Subject: Camera drones for regional fire and rescue services

Dear design office,

We buy jointly for a group of public fire and rescue services and are preparing a framework tender for a camera quadcopter with landing legs, about 100 a year. Crews will use it to search riverbanks, inspect roofs and watch fires from a distance.

It must carry the camera we already own: 0.4 kg with lens, body 100 mm wide, 68 mm high and 34 mm deep (45 mm at the grip), lens 62 mm in diameter and 58 mm long, 1/4-20 UNC foot thread to ISO 1222, USB-C on its left side. Allow another 0.3 kg for a later camera. The stabilised picture must cover a full circle, from straight down to 20 degrees above the horizon, and stay level while the aircraft banks 40 degrees. We need it live at 5 km in open country.

With our camera it must hover for 30 minutes in calm air and weigh no more than 6 kg. It takes off from a pad 1 m square and lands on slopes up to 15 degrees. Crews check the camera before take-off, so it must move through its whole range on the ground without touching anything.

In the vehicle it gets a space 600 by 400 mm and 550 mm high, camera fitted. One person packs it, readies it and changes the battery without tools. Our workshop must be able to replace a damaged arm without soldering. It will sometimes be caught in a shower on the way home.

Tenders are judged on price as well as performance. We aim at 7,000 euros per aircraft with one battery, without camera.

Kind regards,
Joint Purchasing Office

# The design

**Thirty minutes sets the rotors**

I start with a design mass of 5.8 kg with the camera, so each rotor holds up 5.8 × 9.81 / 4 = 14.2 N. A 406 mm (16 inch) propeller sweeps 0.13 m², and its ideal power is 14.2^1.5 / √(2 × 1.2 × 0.13) = 96 W. Four need 384 W. At 60% overall efficiency, plus 60 W for electronics and gimbal, that makes 700 W. A 21.6 V, 20 Ah pack of 24 cells holds 432 Wh, or 37 minutes. With 18 cells, 324 Wh, the aircraft would weigh 5.4 kg and draw about 640 W, which empties the pack in 30 minutes with no reserve. A 13 inch propeller would need about 850 W and fall to 31 minutes, with next to no reserve.

The rotors sit 325 mm from the centre, 460 mm from their neighbours. That leaves 54 mm between tip circles; 18 inch propellers would leave 2 mm. The span over the tips is 866 mm, inside the pad.

For gusts and climbing I want about 30 N per rotor, 2.1 times the weight. Hovering takes 137 W at the shaft at about 4,700 rpm, or 0.28 N m; 30 N takes about 0.6 N m. A bought 4612 outrunner gives 0.45 N m lasting and 0.8 peak, without gearing.

**Packing 866 mm into 600**

The arms must fold. Swinging them back level fails: the hinge lies 110 mm from the centreline, so a 49 mm wide pod would reach in to 86 mm, and the canopy's flank is at 100. I fold them down instead. With the blades turned upright the aircraft then packs to about 315 by 522 by 463 mm.

Each arm has an aluminium knuckle in an aluminium fork, with the hinge 156 mm from the centre. Full thrust gives 30 N × 169 mm = 5.1 N m there. The knuckle presses up against the fork's roof, whose edge is 24 mm from the hinge, with about 210 N. The 4 mm latch pin sits in a 4.3 mm hole, so the roof and not the pin takes the thrust. A disc spring pulls the knuckle against a friction washer with 590 N; at a friction of 0.2 and 5.9 mm radius that holds 0.7 N m, against 0.48 N m from the arm's weight. The arm therefore stays where it is put. There is no second lock when folded.

The hinge turns on two short bushes rather than a through pin, which leaves the middle open for the leads. A plug in each fork lets an arm come off alone.

The arm tube is 18 by 16 mm aluminium 7075. Even at its inner screw holes the stress is only about 20 MPa (30 N × 114 mm over 168 mm³), or some 60 MPa at a hole's edge against a fatigue strength near 150, so stiffness matters more than strength. Key pins in notches clock both ends, which keeps the motors upright.

**Where battery and camera go**

A nose-mounted camera would look back into the hull. I hang it under the middle, with the battery between it and the frame. The pack slides out rearward past a spring latch, and its plug floats so that the contacts carry no weight. With 24 cells it is 178 mm long and stands 59 mm out behind the bay. Its centre of mass still lies about 38 mm ahead of the rails' rear end, so the bay can stay short. The aircraft's own centre of mass comes to lie an estimated 17 mm behind the middle, and each rear rotor carries about 7% more than the mean.

Two 1.5 mm plates, 22 mm apart, clamp forks and leg brackets into a stiff frame. Carbon laminate would be lighter, but the price aim favours laser-cut aluminium 6061, and by estimate the 6 kg limit just leaves room for it.

The legs have to be tall. The lens's lower front corner swings at √(61² + 22²) = 65 mm about a tilt axis 114 mm up, so it clears the ground by 49 mm. Retracting legs would stay out of the picture, but add drives and cost; I keep fixed ones. Bought 14 by 12 mm carbon struts splay 25 degrees to a 490 mm track. For a 3 g landing on one skid I take the full 6 kg, hence 88 N per strut. At a lever of about 165 mm that is 14.5 N m, or 117 MPa in the tube. Its maker must still confirm that it bears this at the bracket's edge.

**A camera that stays level**

One direct-drive joint serves pan, roll and tilt: a turned housing, cap and shaft, a frameless motor and two ball bearings. Three different joints would be lighter lower down, but one design means 300 alike a year.

The camera slides on its mount to balance. A 2 mm error with 0.7 kg costs 0.014 N m, against 0.09 N m lasting and 0.27 peak. In pan, 0.9 kg with the present camera, at a 60 mm radius of gyration, can reach 180 degrees/s in about 0.11 s. Sideways acceleration costs pan an estimated 0.05 N m per g. The roll joint carries about 0.9 kg, heavy camera included, 69 mm from its front bearing; with 23.5 mm between bearings that loads the front one with 35 N, which is little for a 6801.

Four silicone dampers keep rotor vibration out, and two pins catch the gimbal if one tears. A 24-way slip ring carries supply and video through pan, so nothing winds up. From there the leads run through hollow shafts and box-tube arms to the cradle.

**What a hundred a year allows**

I avoid injection moulds. Battery bay, pod covers, tees and joint covers are sintered nylon, which allows rails and ducts in one piece. The canopy is a large, thin shell, so it is vacuum formed from ASA over one tool, with 3 degrees of draft on the skirt. Being plastic, it lets the radio and satellite antennas work inside. Aluminium plates are laser cut and laminate trays routed; forks and motor mounts are milled, and knuckles turned and milled, with corners a cutter can reach. Motors, speed controllers, autopilot, radio, battery and propeller blades are bought.

From the pack, two heavy leads rise to a distribution board between the plates. It feeds each arm through fork, knuckle and tube, and the gimbal through fuses.

Each arm is built complete and set on the bottom plate, already carrying board and bay. Then come leg brackets, top plate with avionics, struts and skids, gimbal, camera and canopy. The battery goes in next, and the propellers last, after the motors' directions are checked. For service, four screws free the canopy.

**Check against the brief**

- Mass, 6 kg: to be weighed on the first aircraft. The pieces come to an estimated 5.8 kg, aluminium plates and 24 cells included. That leaves 0.2 kg for the leads and for any error in the estimate.
- Hover, 30 minutes: to be tested. By the sum above it is 37 minutes at 5.8 kg, and even at 6 kg and about 740 W the pack lasts 35.
- Pad, 1 m: met with the aircraft square to the pad, 866 mm. Turned 45 degrees, it spans 1,056 mm over the tips.
- Packed space, 400 by 600 by 550 mm: met, about 315 by 522 by 463 mm with blades upright, though nothing locks the rotors there. A strap or clip that holds the blades must still be added to the model.
- Camera fit and another 0.3 kg: the present camera fits; balance and pan torque with a heavier one are to be tested.
- View: met in a hover but for struts and rotors, and in a 40 degree bank with the camera looking ahead. Pan runs 320 degrees each way, tilt 90 down and 30 up, roll 42 each way. Missed when it looks toward the lower side in such a bank: tilt then ends 10 degrees short of the horizon. Toward the upper side it ends 40 degrees short of straight down. Tilt must reach 20 + 40 = 60 degrees up and 90 + 40 = 130 down; the room around the camera has to be worked out for it. The fixed struts enter the picture when the camera looks sideways, and the rotors can when it looks up. I ask the buyer whether crews can turn the aircraft to see past them. That will not help at 60 degrees up, where rotors stand on both sides of the view, so I also ask whether they may show in a steep bank.
- Free movement on the ground: to be tested. The ground is 49 mm away with roll level and an estimated 33 mm at full roll, up to 11 mm less with the camera at the ends of its slides. At 45 degrees of roll the camera would pass the pan hub by only an estimated 0.7 mm at worst, and badly balanced it would touch the hub just beyond. The roll stops therefore stand at 44 degrees and the controller's limit at 42, enough for the 40 degree bank. I will check this gap on the first aircraft.
- Slope, 15 degrees: met by estimate. With the centre of mass about 320 mm up and 17 mm aft, and the skids reaching 146 mm fore and aft, it tips at 22 degrees.
- Packing and battery change without tools: met, by hand knobs on the four arm latches and the pack's latch; the pack plugs itself in as it slides home.
- Arm change without soldering: met, by the plug in the fork.
- Picture at 5 km: to be tested.
- Shower: to be tested. The canopy has a splash lip but is not watertight, the pack stands 24 mm out from under it, the motors are open, and the gimbal has narrow gaps but no seals. Wherever water reaches contacts or boards, a seal or hood must be added.
- Price, 7,000 euros: not costed; quotes for the bought parts and the cost of making the rest have to be added up before release. Aluminium plates, one joint used three times, sintered parts and a single forming tool serve it.

**A tilt still too short**

The model that follows lacks the wider tilt and a strap or clip for the packed blades, and that holds up its release.

design.py (build123d, millimetres) builds the pieces and their assembly, and ends with product, the parts list, where each made piece names the folder of its shop programs. Its other words: bodies: what moves as one, the first standing still; joins: how the copies of a body hold; joints: a tree, each at 0 in the pose drawn; stops: copies that meet at the end of a range; cables: drawn only; order: each copy with the way it comes from, and how far; show: about six seconds of the product at work; yearly: how many are made in a year; spec: the ratings, loads, sizes and flows of such a product; drives: what moves each axis; tools: tool points with their payload; balances: it walks, flies, swims or balances. Part 1 of 4:

FILE: design.py
"""SkyStar 3 camera quadcopter: x forward, y left, z up, standing on its skids."""
import functools
import math

from build123d import *


# ---- Screw holes
M4, M3, M25 = 4, 3, 2.5
M3_CLEAR, M25_CLEAR = 3.4, 2.9
M3_CORE, M25_CORE = 2.5, 2.05
M3_TAPPED = 9  # thread depth in forks and brackets
INSERT_D, INSERT_L = 4, 5  # heat-set insert M3
BOND = 0.1  # glue line in a sintered seat
TAPPING_PILOT = 1.7  # for tapping screws 2.2

# ---- Main layout
ROTOR_R = 325
ARM_Z = 378
ARM_ANGLES = (45, 135, 225, 315)  # front left, rear left, rear right, front right
HUB_ANGLES = (134, 15, 134, 44)
BLADE_LAGS = ((-5, 5), (0, 0), (-4, 4), (0, 0))
HINGE_R = 156
FOLD = 90
BLADE_FOLD = 122  # until the blade meets a hub screw

DECK_T, PLATE_T = 1.5, 2  # the two centre plates; all others
DECK_GAP = 22
LOW_Z, HIGH_Z = ARM_Z - DECK_GAP / 2, ARM_Z + DECK_GAP / 2  # the plates' inner faces
BELLY_Z, DECK_Z = LOW_Z - DECK_T, HIGH_Z + DECK_T  # their outer faces
PLATE_INSET, PLATE_CORNER = 4, 8
WINDOW_R = 4
BELLY_WINDOWS = [(31, 0, 18, 38), (76, 0, 50, 56), (-74, 0, 60, 64), (-8, 0, 48, 30), (-10, 38, 44, 14), (-10, -38, 44, 14)]  # x, y, length, width
DECK_WINDOWS = [(3, 45, 54, 22), (3, -45, 54, 22), (16, 0, 80, 40)]  # cable ways
DRIVER_HOLE = 7  # over the bay's screws, so that the bay comes off under the closed deck
POST_AT = (-56, 81)  # spacer between the plates, under the rear canopy screws

# ---- Canopy: vacuum formed
CANOPY_WALL = 1.4
CANOPY_PLAN = [(119, 24), (92, 72), (72, 92), (28, 100), (-28, 100), (-71, 92), (-90, 71), (-117, 30)]
CANOPY_EAVE = [(115, 20), (91, 64), (72, 68), (28, 70), (-28, 70), (-71, 68), (-89, 64), (-113, 26)]  # nose and tail have draft
CANOPY_BLEND = 4
SKIRT_Z, SHOULDER_Z, EAVE_Z = 365, 387, 470
CROWN = [(-125, 441), (-95, 458), (-55, 463), (-10, 461), (30, 455), (70, 442), (100, 428), (130, 411)]  # x, z of the roof's ridge
CAMBER = 135  # the roof's radius across
SCOOP_CENTRES = [(150, 215), (-160, 212)]
SCOOP_PROFILE = [(130, 394), (182, 396), (198, 480)]  # radius, z: floor, corner, wall
SCOOP_BLEND = 30
SKIRT_DRAFT = 3
DIMPLE_D, DIMPLE_DRAFT, DIMPLE_BLEND, CANOPY_SPACER = 7.5, 15, 1.8, 3.5  # the screws' seats
DIMPLE_Z = DECK_Z + CANOPY_SPACER + CANOPY_WALL
SEAL_T = 0.8  # a rubber washer as the screw squeezes it
NOTCH_W, NOTCH_Z = 28, HIGH_Z + 0.5  # where the forks leave it
GASKET_W, GASKET_T, GASKET_SQUEEZE = 4, 2, 1  # a lip against splashes, squeezed by a quarter; the hull is not watertight

# ---- Arm fork and knuckle; x runs outward from the hinge
FORK_W, FORK_BACK, FORK_FRONT = 27, -66, 24
FORK_ROOF = 2
CHANNEL_W, CHANNEL_BACK, POCKET_R = 19, -17, 4.5
FORK_POCKET = (-48.5, -20.5, 22.6)
FORK_SCREWS = [(x, y) for x in (-62, -53) for y in (-10, 10)]
FORK_BORE, GRIP_BORE = 13, 5.8  # cable bore and the grommet that grips the leads in it
CONNECTOR_FLANGE, PLUG_BODY, PLUG_NOSE, PLUG_FLAT = (15, 1.5), (12, 11), (10, 6), 4  # the arm's socket and plug, by diameter and length
LINER_WALL, LINER_PLAY, LINER_OVER = 0.3, 0.1, 1.5  # sleeving that keeps leads off bare metal
LATCH_X, CHEEK_END, CHEEK_R = 29, 36, 8
PIVOT_D, PIVOT_PLAY, PIVOT_SEAT = 6, 0.04, 1  # each bush is let into the knuckle
PIVOT_FLANGE_D, PIVOT_FLANGE_T, PIVOT_L = 9, 2, 5.6
BUSH_BORE = 3.2
# On the latch's side a disc spring draws the knuckle against a friction washer with 590 N. That holds 0.7 N m or more; the arm's weight asks 0.48
SPRING_D, SPRING_BORE, SPRING_T, SPRING_FREE, SPRING_FITTED = 12.5, 6.2, 0.7, 1, 0.8  # DIN 2093 A
SPRING_SEAT_D, SPRING_SEAT = 13, 0.7
FRICTION_D, FRICTION_T = 16, 0.5
KNUCKLE_W, KNUCKLE_TAIL_R, KNUCKLE_SLOT, KNUCKLE_SLOT_END, KNUCKLE_SLOT_R = 18, 10, 8, 12, 3.5  # tail and slot
COLLAR_D, COLLAR_END = 17.8, 35
SPIGOT_D, SPIGOT_L, CABLE_BORE, LEAD_IN = 15.9, 26, 9, 0.5
KEY_D, KEY_L, KEY_X, KEY_HOLE, KEY_NOTCH, KEY_END = 2, 4, 2.5, 1.98, 2.05, 3  # a pin under each spigot clocks the tube by a notch in its end
DRILL_POINT = 118
PLUNGER_THREAD, PLUNGER_PITCH, PLUNGER_PIN, PLUNGER_TRAVEL = 8, 0.75, 4, 4.5  # mini index plunger M8 x 0.75, whose short thread is made for thin walls
LATCH_HOLE = 4.3  # the roof, not the pin, takes the thrust
KNOB_D, KNOB_L = 17, 10

TUBE_D, TUBE_WALL = 18, 1
TUBE_SCREWS = (9, 20)  # from each end, above and below

# ---- Motor pod; x runs outward from the rotor axis, z from the tube's axis
POD_BACK, POD_FRONT, POD_END_W, POD_W, POD_CORNER = -33, 39, 26, 49, 5
POD_TOP, SEAT_T, POD_BOTTOM, POD_WALL = 12, 4, -11, 1.5
SEAT_Z = POD_TOP - SEAT_T
POD_CHINE = [(25, 3), (17, POD_BOTTOM)]  # y, z of the arched side facet
POD_CHIN = [(POD_FRONT, 2), (26, POD_BOTTOM)]
ROOT_L, ROOT_W = 6, 20  # the mount's block at the tube
POD_SCREWS = [(x, y) for x in (-19, 23) for y in (-14.5, 14.5)]
POD_BOSS_D, POD_WELL_D, POD_FLANGE = 7.6, 5.2, 2
SHAFT_OPENING, LEAD_HOLE_X, LEAD_HOLE_D = 11, 21, 8
GROMMET_D, GROMMET_BORE, GROMMET_LIP = 10.5, 6, 1
ESC_X, ESC_L, ESC_W, ESC_H, ESC_EAR_Y, ESC_EAR_T, PAD_T = -1, 30, 22, 6, 16.5, 1.6, 0.4  # the pad as the screws squeeze it
LIGHT_X, LIGHT_Z, LIGHT_L, LIGHT_W, LIGHT_T, LIGHT_HOLES, LIGHT_HOLE_D = 2, -4, 28, 18, 1, 21, 2.4
LIGHT_LEADS = (5, 6.6)  # x and half the spacing of its two leads
LENS_D, LENS_T, DOME_D, DOME_H = 14, 1, 10, 2.5
DOME_R = (DOME_D ** 2 / 4 + DOME_H ** 2) / (2 * DOME_H)
TUBE_START = HINGE_R + COLLAR_END
TUBE_L = ROTOR_R + POD_BACK - TUBE_START
ARM_LINER_L = ROTOR_R + POD_BACK + ROOT_L - HINGE_R - KNUCKLE_SLOT_END + 2 * LINER_OVER

# ---- Motor 4612: base 4 x M3 on 25, propeller seat 2 x M3 on 12
MOTOR_D, BELL_H, MOTOR_H, MOTOR_BASE_D, MOTOR_BASE_T = 52, 22, 26, 44, 4
STATOR_D, STATOR_H, MOTOR_SLOTS, MOTOR_TUBE_D = 46, 12, 18, 18
MOTOR_SHAFT_D, MOTOR_BEARING_D, MOTOR_BEARING_W, MOTOR_BEARING_Z = 6, 15, 5, (1, 14)
MOTOR_PCD, PROP_PCD, PROP_SEAT_D, PROP_PILOT = 25, 12, 20, 4
CSK_D = 6.72

# ---- Folding propeller 16 x 5.5
PROP_R, BLADE_PIVOT = 203, 18
HUB_T, HUB_W, HUB_CAP_T, HUB_CAP_W = 4, 15, 2, 13
BLADE_ROOT_W, BLADE_ROOT_T, BLADE_HOLE, BLADE_BUSH_D = 15, 6, 5.1, 5
WASHER_D, WASHER_BORE, WASHER_T = 10, 5.3, 0.5
BLADE_BUSH_L = BLADE_ROOT_T + 2 * WASHER_T
# radius, leading edge's y and z, chord, pitch angle, thickness
BLADE_ROWS = [(27, 6.5, 0, 13, 0, 4.6), (34, 7.5, 1, 16, 9, 4.6), (44, 11, 3.3, 28, 19, 4.2), (56, 14, 4.7, 40, 21.5, 4), (74, 14.5, 5, 38, 16.5, 3.6),
              (100, 14, 5, 35, 12.5, 3), (135, 12, 4.8, 28, 9.5, 2.3), (170, 8.5, 4.5, 20, 7.5, 1.7), (192, 4.5, 4.3, 13, 6.5, 1.2), (PROP_R, 0, 4, 5, 6.5, 0.8)]

# ---- Legs: carbon tube in stock sizes
SKID_Y, SPLAY, STRUT_X = 245, 25, 28
STRUT_D, STRUT_L, SKID_D, SKID_L, LEG_WALL = 14, 398, 12, 286, 1
SLEEVE_D, SLEEVE_L, SLEEVE_BORE = 32, 103, 10.5  # the foam is stretched over the skid
PLUG_HEAD, PLUG_L, PLUG_D = 3, 10, SKID_D - 2 * LEG_WALL - 0.2
SKID_Z = SLEEVE_D / 2
TEE_D, TEE_L, TEE_SOCKET_D, TEE_H, TEE_FLOOR, TEE_PLAY = 18, 20, 17.5, 34, 8, 0.2
TEE_EAR_W, TEE_EAR_D, TEE_SCREW_Y, TEE_SCREW_Z, TEE_SLIT = 10, 9, 12, 29, 1.5
TEE_SEAT_D = 5.5  # under the screw that pins a tee on its skid
BRACKET_Y = SKID_Y - (ARM_Z - SKID_Z) * math.tan(math.radians(SPLAY))
LOBE_X, LOBE_W, LOBE_R, WEB_T = (12.5, 39), 29, 3.5, 3
EAR_END, EAR_W, PINCH_X, PINCH_SEAT_D, SLIT, SOCKET_PLAY = 47, 11, 43, 6.2, 1.2, 0.05
SOCKET_END = TEE_FLOOR + STRUT_L - (ARM_Z - SKID_Z) / math.cos(math.radians(SPLAY))  # the shoulder that a strut stands against, from the bracket's middle
SOCKET_DRAIN = 11  # the hole through that shoulder
BRACKET_SCREWS = [(x, y) for x in (-16.5, 16.5) for y in (-9.5, 9.5)]
BRACKET_CANOPY = (34.5, 9)
CANOPY_SCREWS = [(x, side * y) for x, y in ((BRACKET_CANOPY[0], BRACKET_Y + BRACKET_CANOPY[1]), POST_AT) for side in (1, -1)]

# ---- Battery and bay
BAY_BACK, BAY_FRONT, BAY_W, BAY_H, BAY_WALL = -83, 40, 98, 84.5, 1.6
BAY_Z, BAY_INNER = BELLY_Z - BAY_H, BAY_W / 2 - BAY_WALL
RIB_D, RIB_Y, RIB_XS = 8, 52, (-62, -14, 35)
BAY_TOP_SCREWS = [(x, y) for x in RIB_XS for y in (-RIB_Y, RIB_Y)]
TRAY_SCREWS = [(x, y) for x in RIB_XS[::2] for y in (-RIB_Y, RIB_Y)]
RAIL_H, RAIL_Y, RAIL_W = 6.8, 36, 8
DUCT_BACK, DUCT_W, DUCT_WALL = 22, 38, 3
# Foam pads press the pack down on its rails, against the right guides, and back against the latch's pin
FOAM_L, FOAM_W, FOAM_T, FOAM_GAP = 20, 8, 3, 2.2
FOAM_TOP, FOAM_SIDE_XS, FOAM_FRONT_Y = (-8, 22), (-55, 5), 25.5
GUIDE_W, GUIDE_ZS, GUIDE_PLAY = 4, (15, 73), 0.6
PACK_BACK, PACK_FRONT, PACK_W, PACK_H, PACK_WALL = -142, BAY_FRONT - BAY_WALL - FOAM_GAP, 2 * (BAY_INNER - FOAM_GAP), BAY_H - RAIL_H - FOAM_GAP, 1.4
PACK_Z, PACK_CORNER, PACK_LID = BAY_Z + RAIL_H, 4, 1.6
PACK_RAMP, PACK_LEAD_IN = (10, 4.5), 1.5  # the front corners push the latch's pin aside at 24 degrees
PACK_NOTCH_X, PACK_NOTCH_W = 14.5, 40
PACK_STOP_Y, PACK_STOP_W, PACK_OVERTRAVEL = 33, 4, 0.8  # ribs that stop the pack just beyond its latched place
KEEL_Y, KEEL_W, KEEL_H, KEY_LUG = 28, 4, 4, (6, 10, 6)  # upside down the keel meets the bottom plate, and backwards the lug
CELL_D, CELL_L, CELL_PITCH, CELL_FRONT = 21.2, 70.5, 21.7, 23.6  # 21700 cells
CELL_GAPS = [(0, 1), (0, 2), (5, 3), (6, 0)]  # column, row: room for the plug and for the latch's pocket, and one gap that evens the sides
# The pack's live contacts lie sunk in its nose; the aircraft's plug floats on two grommets and finds the nose by its funnel
PLUG_Z, NOSE_W, NOSE_H, NOSE_L, NOSE_PLAY = 312, 24, 10, 12.5, 0.2
POLE_D, POLE_GAP, POLE_SLEEVE_D, POLE_SUNK, PIN_OUT = 5.5, 14, 7.5, 2, 10.5  # bullet contacts
SIGNAL_D, SIGNAL_PITCH = 1, 2.5  # SMBus clock and data, and a pin without which the pack stays off
SHROUD_W, SHROUD_H, SHROUD_OUT, SHROUD_IN, SHROUD_FLOOR, FUNNEL = 27, 13, 6, 9, 3, 0.8
PLUG_BACK, PLUG_CUP, PLUG_CUP_D, PLUG_SCREWS, PLUG_FLOAT = 15.8, 12.5, 5, 24, 0.8
FLOAT_HOLE, FLOAT_BORE, FLOAT_D, FLOAT_T = 6, 4, 9, 1.5  # the grommets; their lips are as thick as the flange between them
PACK_LATCH_X, PACK_LATCH_Z, LATCH_INSERT_D, LATCH_INSERT_L, LATCH_POCKET = -75, 325, 10.5, 4, (6.4, 3.7)
PACK_LATCH_Y = PACK_W / 2 + GUIDE_PLAY + LATCH_INSERT_L
BUTTON_Z, BUTTON_D, BUTTON_ACCESS = 338, 8, 15  # a socket spanner reaches the button's nut through the duct's wall
TRAY_BACK, TRAY_FRONT, TRAY_W = -102, 42, 114
TRAY_Z = BAY_Z - PLATE_T
TRAY_WINDOWS = [(-72, 0, 36, 52), (-18, 0, 56, 48), (30, 0, 18, 40)]

# ---- Avionics
PDB_SIDE, PDB_CUT, PDB_T, PDB_HOLES, PDB_HOLE_D, PDB_SPACER = 92, 18, 1.6, 45, 3.2, 6
PDB_Z = LOW_Z + PDB_SPACER
PDB_SCREWS = [(sx * PDB_HOLES / 2, sy * PDB_HOLES / 2) for sx in (1, -1) for sy in (1, -1)]
PDB_INLET, PDB_NOTCH = (24.5, POLE_GAP / 2), (30, 12)  # x and half the spacing of the battery's lugs; x and half the width of the notch that they come up through
PDB_ARM_R, PDB_ARM_GAP, PDB_ARM_HOLE = 46, 8.8, 2.4  # the arms' power pads on the diagonals, for 14 AWG
PDB_PORTS = {"autopilot": (0, 40), "radio": (0, -40), "gimbal": (36, -17)}
TERMINAL_D, TERMINAL_T, TERMINAL_BODY, TERMINAL_L, PDB_INLET_HOLE = 9, 2, 5.5, 3.5, 5.6  # solder-in nuts M4
LUG_T, LUG_HOLE, LUG_BARREL = 1.2, 4.3, (7, 9)
LUG_REACH = DUCT_BACK + PLUG_CUP - PDB_INLET[0]
STANDOFF_AF, STANDOFF_STUD, STANDOFF_FLOOR, STANDOFF_NECK = 5.5, 6, 1.5, (2.35, 0.75)
PILOT_X, PILOT_L, PILOT_W, PILOT_H, CUBE_W, CUBE_H = 5, 80, 44, 13, 38, 22
PILOT_TRAY_L, PILOT_TRAY_W, SOFT_D, SOFT_H = 84, 66, 8, 10
SOFT_MOUNTS = [(x, y) for x in (-35, 35) for y in (-27, 27)]
PILOT_SCREWS = [(x, y) for x in (-28, 28) for y in (-17, 17)]
PILOT_TRAY_Z = DECK_Z + SOFT_H
SHELF_X, SHELF_L, SHELF_W, SHELF_H = -72, 48, 52, 30
SHELF_POSTS = [(x, y) for x in (-18, 18) for y in (-20, 20)]
GNSS_D, GNSS_H = 44, 14
RECEIVER_L, RECEIVER_W, RECEIVER_H = 40, 22, 10
RADIO_X, RADIO_L, RADIO_W, RADIO_H = 83, 50, 38, 16  # its whole foot lies on the deck, which leads the heat to the forks in the rotors' wash
RADIO_SCREWS = [(x, y) for x in (-20, 20) for y in (-14, 14)]
ANTENNA_Y, ANTENNA_D, ANTENNA_H = 62, 9, 42

# ---- Gimbal
PAN_X, TILT_X, GIMBAL_Z = -9, 6, 114  # the camera hangs ahead of the pan axis, against the weight of the roll joint
HANGER_GAP = 6
HANGER_SCREWS = [(x, y) for x in (-28, 28) for y in (-RAIL_Y, RAIL_Y)]
DAMPER_D, DAMPER_H, DAMPER_LOBE = 18, 12, 11
DAMPERS = [(x, y) for x in (-49, 49) for y in (-44, 44)]
UPPER_Z = TRAY_Z - HANGER_GAP - PLATE_T
LOWER_Z = UPPER_Z - DAMPER_H - PLATE_T
UPPER_SIZE, UPPER_WINDOW, LOWER_SIZE, LOWER_WINDOW = (96, 86), (78, 58), (86, 58), (-30, 0, 14, 34)
DROP_PINS, DROP_PIN_L, DROP_HOLE, DROP_LOBE = [(-53, -20), (53, 20)], 20, 9, 8  # they catch the lower plate if a damper tears
DROP_WASHER = (11, 3.7, 0.8)
CONTROLLER_X, CONTROLLER_L, CONTROLLER_W, CONTROLLER_H = 31, 22, 50, 9
CONTROLLER_SCREWS = [(CONTROLLER_X + x, y) for x in (-7, 7) for y in (-21, 21)]
HARNESS_PLUG, HARNESS_NOSE = (8, 18, 6), (4, 15, 4)  # the one plug of the leads from the aircraft
PAN_COLLAR_D, PAN_COLLAR_H, PAN_SKIRT_H, PAN_SKIRT_BORE = 44, 5, 16, 41.2  # the pan joint reaches far up into the skirt, so that the camera rolls clear under its hub
REGISTER_PLAY, REGISTER_H = 0.03, 1.3  # the collar is centred on the joint cap's rim
RING_D, RING_L, RING_EARS, RING_EAR_W, RING_EAR_T = 12.4, 26, 20, 6, 2  # capsule slip ring
RING_ROTOR_D, RING_ROTOR_OUT, RING_SLEEVE_L = 5, 8, 5  # its rotor floats in a soft sleeve in the pan shaft
RING_SCREWS = [(0, RING_EARS / 2), (0, -RING_EARS / 2)]
# One joint serves all three axes
JOINT_D, JOINT_L, JOINT_GAP = 38, 40, 0.5
CAP_FLANGE, CAP_L, CAP_ROOM_D, CAP_PCD, CAP_TAPPED, CAP_SCREW_Z = 1.5, 13, 21, 29, 6, 4.5
CAP_SCREW_ANGLES = (90, 210, 330)
CAP_LEAD_D, LEAD_BUSH_BORE = 3, 1.8
READER_D, READER_T, READER_BORE, READER_LEAD_R = 23, 1.8, 8, 9.5
RING_MOTOR_D, RING_MOTOR_GAP_D, STACK_Z, STACK_H, COIL_H, COIL_D = 34, 22, 16.5, 10, 2.5, 31
BEARING_W = 5
REAR_BEARING, REAR_BEARING_Z = (10, 19), 7  # 6800
FRONT_BEARING, FRONT_BEARING_Z = (12, 21), 30.5  # 6801
FRONT_SEAT, REAR_SEAT = FRONT_BEARING[1] + 0.02, REAR_BEARING[1] + 0.02  # H7, with retaining compound
SHOULDER, SKIRT_BORE = 1, 33
SHAFT_END, SHAFT_STEP, SHAFT_BORE, SHAFT_SHOULDER_D = 2.5, 14, 6.5, 14.5
SHAFT_TAIL_D = REAR_BEARING[0] - 0.02  # the rear bearing slides to its preload, and is bonded there
ROTOR_SEAT_D, JOURNAL_D = FRONT_BEARING[0] - 0.03, FRONT_BEARING[0] + 0.01  # the front bearing passes the one and is pressed on the other
FLANGE_D, FLANGE_T, FLANGE_PCD, PILOT_D, PILOT_OUT = 25, 4, 18.5, 12, 1.5
CLIP_Z, CLIP_T, CLIP_GROOVE_D, CLIP_GROOVE_W = 5.4, 1, 9.6, 1.1  # DIN 471, shaft 10
CLIP_BACK, CLIP_LUG, CLIP_LUG_W, CLIP_GAP, CLIP_EYE = 1.8, 3.3, 3, 2.4, 1.5
STOP_R, STOP_ANGLE, STOP_D, STOP_HOLE, STOP_L, STOP_Z = 14.4, 270, 3, 2.98, 12, 30.5
PAN_RANGE, ROLL_RANGE, TILT_UP, TILT_DOWN = 320, 42, 30, 90
ROLL_STOP, TILT_STOP_UP, TILT_STOP_DOWN, NOTCH_R = 44, 45, 125, 12.4  # the hard stops lie beyond the controller's ranges
PAN_TOP_Z = LOWER_Z - PAN_COLLAR_H
ROLL_BACK, TILT_BACK = -102, 77  # the mounting faces of the roll and tilt joints, from where their axes cross
TILT_HOUSING_TURN = 120  # keeps its stop pin away from the cradle's leg
# Pan arm and roll arm are box tubes, bent once, and bonded and screwed on two hollow hubs; the leads run inside
BOX_W, BOX_T, BOX_WALL, BOX_CORNER, BOX_BEND_R, BOX_BEND = 20, 10, 1.5, 2, 30, 60
SLANT = 90 - BOX_BEND  # of a cap hub's spigot
# A hub's z runs from the face that lies on the joint to its lid, and its x along the neck
HUB_NECK, HUB_ROOM_D, HUB_ROOM_H, HUB_BLEND = 20, 34.4, 7.5, 4.5
SHAFT_HUB_FLOOR, SHAFT_HUB_BORE, STOP_SLOT_W = 2.5, PILOT_D + 0.03, 4
CAP_HUB_FLOOR, CAP_HUB_BORE, CAP_HUB_LEAD = 3.5, 21, 4
BOX_SPIGOT_L, BOX_SCREW_AT, BOX_WAY = 13, 7, 4.8
LID_T, LID_PLAY, LID_SCREWS, LID_BOSS_D, LID_WELL_D, LID_SEAT = 1.2, 0.2, [(0, 13), (0, -13)], 7.6, 5.2, 2.9
CRADLE_T, CRADLE_BEND, CRADLE_X, CRADLE_END, DISC_D, PILOT_HOLE = 5, 7.5, (-23, 7), -16, 36, 12.2
# The camera is balanced in tilt by sliding its plate along the cradle's slots, and in roll by sliding it along the plate's
SLIDE_X, SLIDE_YS, SLIDE_TRAVEL, SLIDE_W = -8, (2, -9), 18, 3.6
SHOE_T, SHOE_L, SHOE_YS, SHOE_CORNER = 5, 24, (-44, 8), 3  # the camera plate; the screw stands 4.5 out of it, to ISO 1222
TRIPOD_X, TRIPOD_TRAVEL, TRIPOD_SLOT_W = -13, 12, 6.8  # 1/4-20 UNC foot
CAMERA_Y, CAMERA_Z = -28, 4
CAMERA_W, CAMERA_BACK, CAMERA_FRONT, CAMERA_LOW, CAMERA_HIGH, CAMERA_HUMP = 100, -31, 3, -32, 28, 36
USB_AT, USB_SOCKET, USB_SHELL, USB_BODY = (-21, 18), (2.56, 8.34, 6.2), (2.4, 8.25, 6), (7, 13, 9)  # USB Type-C in the left side, clear of the cradle
VIDEO_AT, VIDEO_SIZE, IMU_AT, IMU_SIZE = (-5, 16), (28, 20, 8), (-12, 16.5), (16, 15, 4)  # under and on the cradle's foot
OPTIC_D, OPTIC_L, BAYONET_D = 62, 58, 46

UP, DOWN = (0, 0, 1), (0, 0, -1)
BASE = (Align.CENTER, Align.CENTER, Align.MIN)
HUNG = (Align.CENTER, Align.CENTER, Align.MAX)


# ======== Helpers
def polar(r, angle):
    return r * math.cos(math.radians(angle)), r * math.sin(math.radians(angle))


def square_on(pcd):
    """Four holes on a circle, at 45 degrees to the axes."""
    return [polar(pcd / 2, 45 + 90 * k) for k in range(4)]


def turned(points, angle, shift=(0, 0)):
    """Points in plan, shifted and then turned about z."""
    c, s = polar(1, angle)
    return [((x + shift[0]) * c - (y + shift[1]) * s, (x + shift[0]) * s + (y + shift[1]) * c) for x, y in points]


def moved(points, dx):
    return [(x + dx, y) for x, y in points]


def facing(x, y, z, way=UP):
    """A place whose z axis points along way."""
    return Plane((x, y, z), z_dir=way).location


def rod(d, z0, z1):
    with BuildPart() as part:
        with Locations((0, 0, min(z0, z1))):
            Cylinder(d / 2, abs(z1 - z0), align=BASE)
    return part.part


def spun(profile):
    """A solid turned about z from (diameter, z) corners."""
    with BuildPart() as part:
        with BuildSketch(Plane.XZ):
            with BuildLine():
                Polyline(*[(d / 2, z) for d, z in profile], close=True)
            make_face()
        revolve(axis=Axis.Z)
    return part.part


def ring(d, bore, h, z=0):
    return spun([(bore, z), (d, z), (d, z + h), (bore, z + h)])


def sheet_of(face, t=PLATE_T):
    with BuildPart() as part:
        extrude(face, amount=t, dir=UP)
    return part.part


def holes(points, d):
    with BuildSketch() as sketch:
        with Locations(*points):
            Circle(d / 2)
    return sketch.sketch


def windows(rows):
    with BuildSketch() as sketch:
        for x, y, length, width in rows:
            with Locations((x, y)):
                RectangleRounded(length, width, WINDOW_R)
    return sketch.sketch


# ======== Centre frame
def hull_plan(half, inset, corner):
    with BuildSketch() as sketch:
        Polygon(*half, *[(x, -y) for x, y in reversed(half)], align=None)
        offset(amount=-inset, kind=Kind.INTERSECTION)
        fillet(sketch.vertices(), corner)
    return sketch.sketch


FORK_HOLES = [p for angle in ARM_ANGLES for p in turned(FORK_SCREWS, angle, (HINGE_R, 0))]
BRACKET_HOLES = [p for angle in (0, 180) for p in turned(BRACKET_SCREWS, angle, (0, -BRACKET_Y))]
POSTS = CANOPY_SCREWS[2:]
ANTENNAS = [(0, ANTENNA_Y), (0, -ANTENNA_Y)]


def bottom_plate_face():
    lean = (ARM_Z - BELLY_Z - DECK_T / 2) * math.tan(math.radians(SPLAY))
    with BuildSketch() as sketch:
        add(hull_plan(CANOPY_PLAN, PLATE_INSET, PLATE_CORNER))
        add(windows(BELLY_WINDOWS), mode=Mode.SUBTRACT)
        with GridLocations(2 * STRUT_X, 2 * (BRACKET_Y + lean), 2, 2):
            SlotOverall(STRUT_D + 4, STRUT_D + 1, rotation=90, mode=Mode.SUBTRACT)
        add(holes(FORK_HOLES + BRACKET_HOLES + POSTS + BAY_TOP_SCREWS + PDB_SCREWS, M3_CLEAR), mode=Mode.SUBTRACT)
    return sketch.sketch


def make_bottom_plate():
    return sheet_of(bottom_plate_face(), DECK_T)


def top_plate_face():
    with BuildSketch() as sketch:
        add(hull_plan(CANOPY_PLAN, PLATE_INSET, PLATE_CORNER))
        add(windows(DECK_WINDOWS), mode=Mode.SUBTRACT)
        add(holes(FORK_HOLES + BRACKET_HOLES + CANOPY_SCREWS + ANTENNAS + moved(SOFT_MOUNTS, PILOT_X) + moved(SHELF_POSTS, SHELF_X), M3_CLEAR), mode=Mode.SUBTRACT)
        add(holes(moved(RADIO_SCREWS, RADIO_X), M25_CLEAR), mode=Mode.SUBTRACT)
        add(holes(TRAY_SCREWS, DRIVER_HOLE), mode=Mode.SUBTRACT)
    return sketch.sketch


def make_top_plate():
    return sheet_of(top_plate_face(), DECK_T)


def gasket_face():
    with BuildSketch() as sketch:
        up = (DECK_Z + GASKET_T - SHOULDER_Z) / (EAVE_Z - SHOULDER_Z)  # its lip wipes the canopy's wall
        add(canopy_rim([(x + (u - x) * up, y + (v - y) * up) for (x, y), (u, v) in zip(CANOPY_PLAN, CANOPY_EAVE)], 0, CANOPY_WALL - GASKET_SQUEEZE))
        add(hull_plan(CANOPY_PLAN, PLATE_INSET + GASKET_W, PLATE_CORNER - GASKET_W), mode=Mode.SUBTRACT)
    return sketch.sketch


def make_canopy_gasket():
    return sheet_of(gasket_face(), GASKET_T)


def scoop(wall):
    (r0, z0), (r1, z1), (r2, z2) = SCOOP_PROFILE
    with BuildPart() as part:
        with BuildSketch(Plane.XZ):
            with BuildLine():
                FilletPolyline((r0, z0 - wall), (r1 + wall, z1 - wall), (r2 + wall, z2), radius=SCOOP_BLEND + wall)
                Polyline((r2 + wall, z2), (r0, z2), (r0, z0 - wall))
            make_face()
        revolve(axis=Axis.Z)
    return part.part


def canopy_rim(half, z, wall):
    """One smooth outline that follows the plan's sides and rounds its corners."""
    corners = [Vector(x, y, z) for x, y in half] + [Vector(x, -y, z) for x, y in reversed(half)]
    points = []
    for a, b in zip(corners, corners[1:] + corners[:1]):
        inward = (b - a).normalized().cross(Vector(DOWN)) * wall
        points += [a + (b - a) * t + inward for t in (0.15, 0.5, 0.85)]
    steps = [k + t for k in range(len(corners)) for t in (0.15, 0.5, 0.85)]
    steps = [t - len(corners) for t in steps[-2:]] + steps[:-1]
    return Face(Wire([Edge.make_spline(points[-2:] + points[:-2], periodic=True, parameters=steps)]))


@functools.cache
def canopy_form(wall):
    """The canopy's outside, or with a wall the room inside it."""
    with BuildPart() as form:
        foot = SKIRT_Z - 4 * wall
        flare = (SHOULDER_Z - foot) * math.tan(math.radians(SKIRT_DRAFT))
        loft([canopy_rim(CANOPY_PLAN, foot, wall - flare), canopy_rim(CANOPY_PLAN, SHOULDER_Z, wall), canopy_rim(CANOPY_EAVE, EAVE_Z, wall)], ruled=True)
        for x, z in CROWN:
            with BuildSketch(Plane.YZ.offset(x)):
                with Locations(Location((0, z - CAMBER), -90)):
                    Circle(CAMBER - wall)
        loft(mode=Mode.INTERSECT)
        with Locations(*[(x, side * y) for x, y in SCOOP_CENTRES for side in (1, -1)]):
            add(scoop(wall), mode=Mode.SUBTRACT)
        creases = form.edges().filter_by(lambda e: e.bounding_box().min.Z > DECK_Z and sum(e in f.edges() for f in form.faces()) == 2)
        fillet(creases, CANOPY_BLEND - wall)
        with Locations(*[(x, y, DIMPLE_Z - wall) for x, y in CANOPY_SCREWS]):
            r = DIMPLE_D / 2 + 0.77 * wall
            Cone(r, r + DECK_GAP * math.tan(math.radians(DIMPLE_DRAFT)), DECK_GAP, align=BASE, mode=Mode.SUBTRACT)
        fillet(form.edges(Select.LAST).filter_by(lambda e: e.geom_type == GeomType.BSPLINE and e.center().X > 0 and e.length < 4 * math.pi * r), DIMPLE_BLEND - wall)
    return form.part


def make_canopy():
    with BuildPart() as canopy:
        add(canopy_form(0))
        add(canopy_form(CANOPY_WALL), mode=Mode.SUBTRACT)
        with Locations(*[(x, y, DIMPLE_Z) for x, y in CANOPY_SCREWS]):
            Hole(M3_CLEAR / 2, 2 * CANOPY_WALL)
        with Locations((0, 0, NOTCH_Z)):
            with PolarLocations(HINGE_R + FORK_BACK / 2, 4, ARM_ANGLES[0]):
                Box(-FORK_BACK, NOTCH_W, 2 * DECK_GAP, align=HUNG, mode=Mode.SUBTRACT)
    return canopy.part


def bracket_plan():
    with BuildSketch() as sketch:
        Rectangle(2 * LOBE_X[1], WEB_T)
        with GridLocations(sum(LOBE_X), 0, 2, 1):
            Rectangle(LOBE_X[1] - LOBE_X[0], LOBE_W)
        with GridLocations(LOBE_X[1] + EAR_END, 0, 2, 1):
            Rectangle(EAR_END - LOBE_X[1], EAR_W)
        fillet(sketch.vertices().filter_by(lambda v: abs(v.Y) > LOBE_W / 2 - 0.1), LOBE_R)
        fillet(sketch.vertices().filter_by(lambda v: abs(v.Y) < EAR_W / 2 + 0.1 and abs(v.X) < LOBE_X[1] + 0.1), POCKET_R)
    return sketch.sketch


def tapped_both_ends():
    """An M3 hole through a block between the plates, tapped from above and below."""
    h = DECK_GAP / 2
    return spun([(0, -h), (M3, -h), (M3, M3_TAPPED - h), (M3_CORE, M3_TAPPED - h), (M3_CORE, h - M3_TAPPED), (M3, h - M3_TAPPED), (M3, h), (0, h)])


def socket_mouth(grown):
    """The outline of a strut's socket in the bracket's underside."""
    r = (STRUT_D + SOCKET_PLAY) / 2
    with BuildSketch() as sketch:
        with Locations((0, -DECK_GAP / 2 * math.tan(math.radians(SPLAY)))):
            Ellipse(r + grown, r / math.cos(math.radians(SPLAY)) + grown)
    return sketch.sketch


def socket_lead_in():
    with BuildPart() as cone:
        loft([Pos(0, 0, depth - DECK_GAP / 2) * socket_mouth(LEAD_IN - depth) for depth in (0, 3 * LEAD_IN)])
    return cone.part


def make_leg_bracket():
    with BuildPart() as bracket:
        extrude(bracket_plan(), amount=DECK_GAP / 2, both=True)
        with GridLocations(2 * STRUT_X, 0, 2, 1):
            add(socket_lead_in(), mode=Mode.SUBTRACT)
            with Locations(Rot(-SPLAY, 0, 0)):
                add(rod(STRUT_D + SOCKET_PLAY, -DECK_GAP, SOCKET_END), mode=Mode.SUBTRACT)
                add(rod(SOCKET_DRAIN, 0, DECK_GAP), mode=Mode.SUBTRACT)
        with GridLocations(STRUT_X + EAR_END, 0, 2, 1):
            Box(EAR_END - STRUT_X, SLIT, DECK_GAP, mode=Mode.SUBTRACT)
        with Locations(*BRACKET_SCREWS):
            add(tapped_both_ends(), mode=Mode.SUBTRACT)
        for side in (1, -1):
            with Locations((side * BRACKET_CANOPY[0], -BRACKET_CANOPY[1], DECK_GAP / 2)):
                add(rod(M3, -M3_TAPPED, 0), mode=Mode.SUBTRACT)
                add(rod(M3_CORE, -M3_TAPPED - 2, 0), mode=Mode.SUBTRACT)
            with Locations(facing(side * PINCH_X, 0, 0, (0, -1, 0))):
                add(rod(M3_CLEAR, 0, LOBE_W), mode=Mode.SUBTRACT)
                add(rod(M3, -LOBE_W, 0), mode=Mode.SUBTRACT)
                add(rod(PINCH_SEAT_D, EAR_W / 2, LOBE_W), mode=Mode.SUBTRACT)
    return bracket.part


# ======== Legs
def make_strut():
    bore, tip = STRUT_D - 2 * LEG_WALL, STRUT_D - 2 * 0.3
    return spun([(bore, 0), (tip, 0), (STRUT_D, 0.3), (STRUT_D, STRUT_L - 0.3), (tip, STRUT_L), (bore, STRUT_L)])


def make_skid_tube():
    """Drilled for the screws that place and clock its two tees."""
    with BuildPart() as tube:
        Cylinder(SKID_D / 2, SKID_L, rotation=(0, 90, 0))
        Cylinder(SKID_D / 2 - LEG_WALL, SKID_L, rotation=(0, 90, 0), mode=Mode.SUBTRACT)
        with Locations(*[facing(x, 0, 0, (0, -1, 0)) for x in (STRUT_X, -STRUT_X)]):
            add(rod(TAPPING_PILOT, 0, SKID_D), mode=Mode.SUBTRACT)
    return tube.part


def make_skid_sleeve():
    return ring(SLEEVE_D, SLEEVE_BORE, SLEEVE_L)


def make_skid_plug():
    return spun([(0, -PLUG_L), (PLUG_D - 2 * LEAD_IN, -PLUG_L), (PLUG_D, LEAD_IN - PLUG_L), (PLUG_D, 0), (SKID_D, 0), (SKID_D, PLUG_HEAD), (0, PLUG_HEAD)])


def make_skid_tee():
    with BuildPart() as tee:
        Cylinder(TEE_D / 2, TEE_L, rotation=(0, 90, 0))
        chamfer(tee.edges().filter_by(GeomType.CIRCLE), 0.8)
        add(spun([(0, 0), (TEE_SOCKET_D, 0), (TEE_SOCKET_D, TEE_H - LEAD_IN), (TEE_SOCKET_D - 2 * LEAD_IN, TEE_H), (0, TEE_H)]))
        with BuildSketch(Plane.YZ):
            with Locations((TEE_SCREW_Y - TEE_EAR_D / 2, TEE_SCREW_Z)):
                SlotCenterToCenter(TEE_EAR_D, TEE_EAR_D - 1)
        extrude(amount=TEE_EAR_W / 2, both=True)
        with Locations(facing(0, 0, 0, (0, -1, 0))):
            add(rod(TEE_SEAT_D, 0, TEE_D / 2 + LEAD_IN))
            add(rod(TAPPING_PILOT, 0, TEE_D), mode=Mode.SUBTRACT)
        Cylinder((SKID_D + TEE_PLAY) / 2, 2 * TEE_L, rotation=(0, 90, 0), mode=Mode.SUBTRACT)
        bore = STRUT_D + TEE_PLAY
        add(spun([(0, TEE_FLOOR), (bore, TEE_FLOOR), (bore, TEE_H - LEAD_IN), (bore + 2 * LEAD_IN, TEE_H), (0, TEE_H)]), mode=Mode.SUBTRACT)
        with Locations((0, TEE_SCREW_Y, TEE_SCREW_Z)):
            Cylinder(M3_CLEAR / 2, TEE_EAR_W, rotation=(0, 90, 0), mode=Mode.SUBTRACT)
        with Locations((0, TEE_SCREW_Y, TEE_FLOOR + 4)):
            Box(TEE_SLIT, 2 * TEE_SCREW_Y, TEE_H, align=BASE, mode=Mode.SUBTRACT)
    return tee.part


# ======== Arms
def fork_plan():
    with BuildSketch() as sketch:
        with Locations((FORK_BACK, 0)):
            Rectangle(CHEEK_END - FORK_BACK, FORK_W, align=(Align.MIN, Align.CENTER))
        with Locations((FORK_FRONT, -CHANNEL_W / 2)):  # only the latch's cheek runs on
            RectangleRounded(CHEEK_END, 2 * FORK_W, POCKET_R, align=(Align.MIN, Align.MIN), mode=Mode.SUBTRACT)
    return sketch.sketch


def make_arm_fork():
    h = DECK_GAP / 2
    with BuildPart() as fork:
        with BuildSketch(Plane.XZ):
            with Locations((FORK_BACK, 0)):
                side = Rectangle(CHEEK_END - FORK_BACK, DECK_GAP, align=(Align.MIN, Align.CENTER))
            fillet(side.vertices().group_by(Axis.X)[-1], CHEEK_R)
        extrude(amount=FORK_W / 2, both=True)
        extrude(fork_plan(), amount=h, both=True, mode=Mode.INTERSECT)
        with BuildSketch(Plane.XY.offset(-h)):
            for x0, x1, width in (FORK_POCKET, (CHANNEL_BACK, 2 * CHEEK_END, CHANNEL_W)):
                with Locations(((x0 + x1) / 2, 0)):
                    RectangleRounded(x1 - x0, width, POCKET_R)
        extrude(amount=DECK_GAP - FORK_ROOF, mode=Mode.SUBTRACT)
        with Locations(facing(0, 0, 0, (1, 0, 0))):
            add(rod(FORK_BORE, FORK_BACK, 0), mode=Mode.SUBTRACT)
        with Locations(*FORK_SCREWS):
            add(tapped_both_ends(), mode=Mode.SUBTRACT)
        Cylinder(PIVOT_D / 2, FORK_W, rotation=(90, 0, 0), mode=Mode.SUBTRACT)
        with Locations(facing(0, -FORK_W / 2, 0, (0, -1, 0))):
            add(rod(SPRING_SEAT_D, -SPRING_SEAT, 0), mode=Mode.SUBTRACT)
        with Locations((LATCH_X, 0, 0)):
            Cylinder(PLUNGER_THREAD / 2, FORK_W, rotation=(90, 0, 0), mode=Mode.SUBTRACT)
    return fork.part


def plug_nose(play=0, deeper=0):
    """The plug's nose with the flat that keys it, from z = 0 down."""
    d, length = PLUG_NOSE[0] + play, PLUG_NOSE[1] + deeper
    with BuildPart() as nose:
        add(spun([(0, -length), (d - 2 * LEAD_IN, -length), (d, LEAD_IN - length), (d, 0), (0, 0)]))
        split(bisect_by=Plane.YZ.offset(PLUG_FLAT + play / 2), keep=Keep.BOTTOM)
    return nose.part


def make_arm_socket():
    (flange_d, flange_t), length = CONNECTOR_FLANGE, FORK_POCKET[0] - FORK_BACK
    with BuildPart() as socket:
        add(rod(flange_d, -flange_t, 0))
        add(rod(FORK_BORE - BOND, 0, length))
        with Locations((0, 0, length)):
            add(plug_nose(0.05, 0.5), mode=Mode.SUBTRACT)
    return socket.part


def make_arm_plug():
    with BuildPart() as plug:
        add(rod(PLUG_BODY[0], 0, PLUG_BODY[1]))
        chamfer(plug.edges().group_by(Axis.Z)[-1], 1.5)
        add(plug_nose())
    return plug.part


def make_fork_grommet():
    web = CHANNEL_BACK - FORK_POCKET[1]
    return spun([(GRIP_BORE, -1.5), (FORK_BORE + 2, -1.5), (FORK_BORE + 2, 0), (FORK_BORE, 0), (FORK_BORE, web), (FORK_BORE + 1, web), (FORK_BORE - 1, web + 1.5), (GRIP_BORE, web + 1.5)])


def liner(bore, length):
    return ring(bore - LINER_PLAY, bore - LINER_PLAY - 2 * LINER_WALL, length)


def spigot():
    """The hollow end that is bonded and screwed into the arm tube, along x from the tube's end."""
    with BuildPart() as part:
        with Locations(facing(0, 0, 0, (1, 0, 0))):
            add(spun([(0, 0), (SPIGOT_D, 0), (SPIGOT_D, SPIGOT_L - LEAD_IN), (SPIGOT_D - 2 * LEAD_IN, SPIGOT_L), (0, SPIGOT_L)]))
        with Locations(*[(x, 0) for x in TUBE_SCREWS]):
            Cylinder(M25 / 2, TUBE_D, mode=Mode.SUBTRACT)
        with Locations((KEY_X, 0)):
            add(rod(KEY_HOLE, -TUBE_D, 0), mode=Mode.SUBTRACT)
    return part.part


DRILL_CONE = CABLE_BORE / 2 / math.tan(math.radians(DRILL_POINT / 2))
KNUCKLE_BORE_TIP = KNUCKLE_SLOT_END - 5


def make_arm_knuckle():
    h = KNUCKLE_W / 2
    with BuildPart() as knuckle:
        with BuildSketch(Plane.XZ):
            with Locations((-h, 0)):
                side = Rectangle(FORK_FRONT + h, KNUCKLE_W, align=(Align.MIN, Align.CENTER))
            fillet(side.vertices().group_by(Axis.X)[0].sort_by(Axis.Y)[-1], KNUCKLE_TAIL_R)  # the square corner below it stops the fold
        extrude(amount=h, both=True)
        with Locations(facing(0, 0, 0, (1, 0, 0))):
            add(rod(COLLAR_D, FORK_FRONT, COLLAR_END))
        with Locations((COLLAR_END, 0, 0)):
            add(spigot())
        with Locations(facing(0, 0, 0, (1, 0, 0))):
            add(spun([(0, KNUCKLE_BORE_TIP), (CABLE_BORE, KNUCKLE_BORE_TIP + DRILL_CONE), (CABLE_BORE, COLLAR_END + SPIGOT_L), (0, COLLAR_END + SPIGOT_L)]), mode=Mode.SUBTRACT)
        with BuildSketch():
            with Locations((KNUCKLE_SLOT_END, 0)):
                RectangleRounded(2 * KNUCKLE_W, KNUCKLE_SLOT, KNUCKLE_SLOT_R, align=(Align.MAX, Align.CENTER))
        extrude(amount=h, both=True, mode=Mode.SUBTRACT)
        with Locations(*[facing(0, side * h, 0, (0, side, 0)) for side in (1, -1)]):
            CounterBoreHole(M3 / 2, PIVOT_D / 2, PIVOT_SEAT, h)
        with Locations(facing(LATCH_X, 0, 0, (0, -1, 0))):
            add(rod(LATCH_HOLE, 0, h), mode=Mode.SUBTRACT)
    return knuckle.part


def make_hinge_bush():
    d, top = PIVOT_D - PIVOT_PLAY, PIVOT_L + PIVOT_FLANGE_T
    return spun([(BUSH_BORE, 0), (d - 0.6, 0), (d, 0.3), (d, PIVOT_L), (PIVOT_FLANGE_D, PIVOT_L), (PIVOT_FLANGE_D, top), (CSK_D, top), (BUSH_BORE, top - (CSK_D - BUSH_BORE) / 2)])


def make_hinge_spring():
    """As fitted, pressed down from its free height."""
    return spun([(SPRING_D, 0), (SPRING_D, SPRING_T), (SPRING_BORE, SPRING_FITTED), (SPRING_BORE, SPRING_FITTED - SPRING_T)])


def dowel(d, length):
    return spun([(0, 0), (d - 0.4, 0), (d, 0.2), (d, length - 0.2), (d - 0.4, length), (0, length)])


def make_arm_tube():
    with BuildPart() as tube:
        with BuildSketch(Plane.YZ):
            Circle(TUBE_D / 2)
            Circle(TUBE_D / 2 - TUBE_WALL, mode=Mode.SUBTRACT)
        extrude(amount=TUBE_L)
        with Locations(*[(x, 0) for x in TUBE_HOLES]):
            Cylinder(M25_CLEAR / 2, 2 * TUBE_D, mode=Mode.SUBTRACT)
        with BuildSketch():
            with Locations((0, 0), (TUBE_L, 0)):
                SlotCenterToCenter(2 * KEY_END, KEY_NOTCH)
        extrude(amount=-TUBE_D, mode=Mode.SUBTRACT)
    return tube.part


TUBE_HOLES = [*TUBE_SCREWS, *(TUBE_L - x for x in TUBE_SCREWS)]
ESC_SCREWS = [(ESC_X, ESC_EAR_Y), (ESC_X, -ESC_EAR_Y)]


def pod_plan(inset=0.0):
    back, front, end = POD_BACK + inset, POD_FRONT - inset, POD_END_W / 2 - inset * 0.6
    with BuildSketch() as sketch:
        with BuildLine():
            for side in (1, -1):
                ThreePointArc((back, side * end), ((back + front) / 2, side * (POD_W / 2 - inset)), (front, side * end))
            Line((back, end), (back, -end))
            Line((front, end), (front, -end))
        make_face()
        fillet(sketch.vertices().group_by(Axis.X)[-1], POD_CORNER - inset)
    return sketch.sketch


def make_motor_mount():
    with BuildPart() as mount:
        extrude(Pos(0, 0, SEAT_Z) * pod_plan(), amount=SEAT_T, dir=UP)
        with Locations((POD_BACK + ROOT_L / 2, 0, -TUBE_D / 2)):
            Box(ROOT_L, ROOT_W, SEAT_Z + TUBE_D / 2, align=BASE)
        with Locations(Location((POD_BACK, 0, 0), (0, 0, 180))):
            add(spigot())
        with Locations(facing(0, 0, 0, (1, 0, 0))):
            add(rod(CABLE_BORE, POD_BACK - SPIGOT_L, 0), mode=Mode.SUBTRACT)
        with Locations(Plane((0, 0, SEAT_Z), z_dir=DOWN, x_dir=(1, 0, 0))):
            with Locations(*square_on(MOTOR_PCD)):
                CounterSinkHole(M3_CLEAR / 2, CSK_D / 2, SEAT_T, 90)
            Hole(SHAFT_OPENING / 2, SEAT_T)
            with Locations((LEAD_HOLE_X, 0)):
                Hole(LEAD_HOLE_D / 2, SEAT_T)
            with Locations(*POD_SCREWS, *ESC_SCREWS):
                Hole(M25 / 2, SEAT_T)
    return mount.part

def pod_form(wall):
    (y0, z0), (y1, z1) = POD_CHINE
    (x2, z2), (x3, z3) = POD_CHIN
    with BuildPart() as form:
        extrude(Pos(0, 0, POD_BOTTOM + wall) * pod_plan(wall), amount=SEAT_Z - POD_BOTTOM - wall, dir=UP)
        with BuildSketch(Plane.YZ) as across:
            half = [(y1 - wall * 0.6, z1 + wall), (y0 - wall * 1.15, z0), (y0, SEAT_Z)]
            Polygon(*half, *[(-y, z) for y, z in reversed(half)], align=None)
            fillet(across.vertices().group_by(Axis.Y)[0], POD_CORNER - wall)
        extrude(amount=2 * POD_FRONT, both=True, mode=Mode.INTERSECT)
        with BuildSketch(Plane.XZ) as along:
            Polygon((2 * POD_BACK, z3 + wall), (x3 - wall * 0.4, z3 + wall), (x2 + SEAT_Z - z2 - wall * 1.4, SEAT_Z), (2 * POD_BACK, SEAT_Z), align=None)
            fillet(along.vertices().group_by(Axis.Y)[0].sort_by(Axis.X)[-1], 2 * POD_CORNER - wall)
        extrude(amount=POD_W, both=True, mode=Mode.INTERSECT)
    return form.part


def make_pod_cover():
    floor = POD_BOTTOM + POD_WALL
    with BuildPart() as cover:
        add(pod_form(0))
        add(pod_form(POD_WALL), mode=Mode.SUBTRACT)
        with Locations(*POD_SCREWS):
            add(rod(POD_BOSS_D, POD_BOTTOM, SEAT_Z))
        add(pod_form(0), mode=Mode.INTERSECT)
        with Locations(*POD_SCREWS):
            add(rod(POD_WELL_D, POD_BOTTOM, SEAT_Z - POD_FLANGE), mode=Mode.SUBTRACT)
            add(rod(M25_CLEAR, POD_BOTTOM, SEAT_Z), mode=Mode.SUBTRACT)
        with Locations((POD_BACK, 0, floor)):
            Box(2 * ROOT_L, ROOT_W + 0.6, 2 * TUBE_D, align=BASE, mode=Mode.SUBTRACT)
        with Locations((LIGHT_X, 0, 0)):
            with GridLocations(LIGHT_HOLES, 0, 2, 1):
                add(rod(5.5, floor, LIGHT_Z))
                add(rod(TAPPING_PILOT, floor - 0.5, LIGHT_Z), mode=Mode.SUBTRACT)
            add(rod(DOME_D + 0.4, POD_BOTTOM, floor), mode=Mode.SUBTRACT)
    return cover.part


def make_light_lens():
    with BuildPart() as lens:
        with BuildSketch(Plane.XZ):
            with BuildLine():
                RadiusArc((DOME_D / 2, 0), (0, -DOME_H), DOME_R)
                Polyline((0, -DOME_H), (0, LENS_T), (LENS_D / 2, LENS_T), (LENS_D / 2, 0), (DOME_D / 2, 0))
            make_face()
        revolve(axis=Axis.Z)
    return lens.part


def make_light_board():
    with BuildPart() as board:
        Box(LIGHT_L, LIGHT_W, LIGHT_T, align=BASE)
        with GridLocations(LIGHT_HOLES, 0, 2, 1):
            Hole(LIGHT_HOLE_D / 2)
    return board.part


def make_speed_controller():
    with BuildPart() as esc:
        with BuildSketch():  # heat spreader with two ears
            RectangleRounded(ESC_L, ESC_W, 2)
            SlotCenterToCenter(2 * ESC_EAR_Y, 6, rotation=90)
        extrude(amount=-ESC_EAR_T)
        with GridLocations(0, 2 * ESC_EAR_Y, 1, 2):
            Cylinder(3, PAD_T, align=BASE)
            Hole(M25_CLEAR / 2)
        Box(ESC_L - 2, ESC_W - 2, ESC_H - 1.5, align=HUNG)
        with Locations((0, 0, 1.5 - ESC_H)):
            with GridLocations(8, 6, 3, 3):
                Box(6, 5, 1.5, align=HUNG)
    return esc.part


def make_lead_grommet():
    low, high = -GROMMET_LIP, SEAT_T + GROMMET_LIP
    return spun([(GROMMET_BORE, low), (GROMMET_D, low), (GROMMET_D, 0), (LEAD_HOLE_D, 0), (LEAD_HOLE_D, SEAT_T), (GROMMET_D, SEAT_T), (GROMMET_D, high), (GROMMET_BORE, high)])


def make_thermal_pad():
    with BuildPart() as pad:
        Box(ESC_L - 2, ESC_W - 2, PAD_T, align=BASE)
    return pad.part


def make_motor_base():
    with BuildPart() as base:
        with BuildSketch():
            Circle(MOTOR_BASE_D / 2)
            with PolarLocations(MOTOR_BASE_D / 2 - 1, 4):
                Circle(7, mode=Mode.SUBTRACT)
        extrude(amount=MOTOR_BASE_T)
        Cylinder(MOTOR_TUBE_D / 2, MOTOR_BEARING_Z[1] + MOTOR_BEARING_W, align=BASE)
        with Locations(*square_on(MOTOR_PCD)):
            Hole(M3 / 2)
        Hole(MOTOR_BEARING_D / 2 - 1)
        add(rod(MOTOR_BEARING_D, 0, MOTOR_BEARING_Z[0] + MOTOR_BEARING_W), mode=Mode.SUBTRACT)
        add(rod(MOTOR_BEARING_D, MOTOR_BEARING_Z[1], BELL_H), mode=Mode.SUBTRACT)
    return base.part


def make_motor_bearing():
    return ring(MOTOR_BEARING_D, MOTOR_SHAFT_D, MOTOR_BEARING_W)


def make_motor_windings():
    with BuildPart() as stator:
        with Locations((0, 0, BELL_H / 2 + 1)):
            Cylinder(STATOR_D / 2, STATOR_H)
            Cylinder(STATOR_D / 2 - 1.5, STATOR_H + 3)
            Hole(MOTOR_TUBE_D / 2)
            with PolarLocations(STATOR_D * 0.42, MOTOR_SLOTS):
                Box(STATOR_D * 0.25, 1.2, BELL_H, mode=Mode.SUBTRACT)
    return stator.part


def make_motor_bell():
    with BuildPart() as bell:
        add(spun([(STATOR_D + 0.5, MOTOR_BASE_T + 0.5), (MOTOR_D - 1.5, MOTOR_BASE_T + 0.5), (MOTOR_D, MOTOR_BASE_T + 1.5), (MOTOR_D, BELL_H - 1), (MOTOR_D - 2, BELL_H),
                  (PROP_SEAT_D, BELL_H), (PROP_SEAT_D, MOTOR_H), (PROP_PILOT - 0.04, MOTOR_H), (PROP_PILOT - 0.04, MOTOR_H + HUB_T - 0.5), (PROP_PILOT - 1, MOTOR_H + HUB_T),
                  (0, MOTOR_H + HUB_T), (0, 0.3), (MOTOR_SHAFT_D - 0.04, 0.3), (MOTOR_SHAFT_D - 0.04, BELL_H - 2), (STATOR_D + 0.5, BELL_H - 2)]))
        with BuildSketch(Plane.XY.offset(BELL_H - 3)):  # air windows that notch the rim
            with PolarLocations(MOTOR_D / 2 - 5, 12, 15):
                SlotOverall(16, 4.5)
        extrude(amount=3, mode=Mode.SUBTRACT)
        with PolarLocations(PROP_PCD / 2, 2):
            add(rod(M3, MOTOR_H - 5, MOTOR_H), mode=Mode.SUBTRACT)
    return bell.part


def hub_plate_face():
    with BuildSketch() as sketch:
        SlotCenterToCenter(2 * BLADE_PIVOT, HUB_W)
        Circle(PROP_SEAT_D / 2)
        fillet(sketch.vertices().filter_by(lambda v: abs(v.X) < PROP_SEAT_D / 2), 6)
    return sketch.sketch


def make_hub_plate():
    with BuildPart() as plate:
        extrude(hub_plate_face(), amount=HUB_T)
        Hole(PROP_PILOT / 2)
        with PolarLocations(PROP_PCD / 2, 2):
            Hole(M3_CLEAR / 2)
        with PolarLocations(BLADE_PIVOT, 2):
            Hole(M3 / 2)
    return plate.part


def hub_cap_face():
    with BuildSketch() as sketch:
        SlotCenterToCenter(2 * BLADE_PIVOT, HUB_CAP_W)
        SlotCenterToCenter(PROP_PCD, 6.5, mode=Mode.SUBTRACT)  # lets the key reach the hub screws
        with PolarLocations(BLADE_PIVOT, 2):
            Circle(M3_CLEAR / 2, mode=Mode.SUBTRACT)
    return sketch.sketch


def make_hub_cap():
    return sheet_of(hub_cap_face(), HUB_CAP_T)


def make_blade_bush():
    d = BLADE_BUSH_D - PIVOT_PLAY
    return spun([(BUSH_BORE, 0), (d, 0), (d, BLADE_BUSH_L - 0.3), (d - 0.6, BLADE_BUSH_L), (BUSH_BORE, BLADE_BUSH_L)])


def aerofoil(r, y, z, chord, pitch, thick):
    camber = 0.04 * chord if pitch else 0
    upper = [(-s * chord, camber * 4 * s * (1 - s) + thick * t) for s, t in ((0.04, 0.27), (0.3, 0.5), (0.65, 0.36))]
    lower = [(-s * chord, camber * 4 * s * (1 - s) - thick * t) for s, t in ((0.04, 0.27), (0.3, 0.5), (0.65, 0.36))]
    with BuildSketch(Plane.YZ.offset(r - BLADE_PIVOT) * Location((y, z), pitch)) as sketch:
        with BuildLine():
            Spline((-chord, 0.2), *reversed(upper), (0, 0), *lower, (-chord, -0.2), tangents=[(1, 0.1), (-1, 0.1)])
            Line((-chord, 0.2), (-chord, -0.2))
        make_face()
    return sketch.sketch


@functools.cache
def make_blade_ccw():
    with BuildPart() as blade:
        loft([aerofoil(*row) for row in BLADE_ROWS])
        with BuildSketch():
            with Locations((3, 0)):
                SlotCenterToCenter(6, BLADE_ROOT_W)
        extrude(amount=BLADE_ROOT_T / 2, both=True)
        Hole(BLADE_HOLE / 2)
    return blade.part


def make_blade_cw():
    with BuildPart() as blade:
        add(mirror(make_blade_ccw(), Plane.XZ, mode=Mode.PRIVATE))
    return blade.part
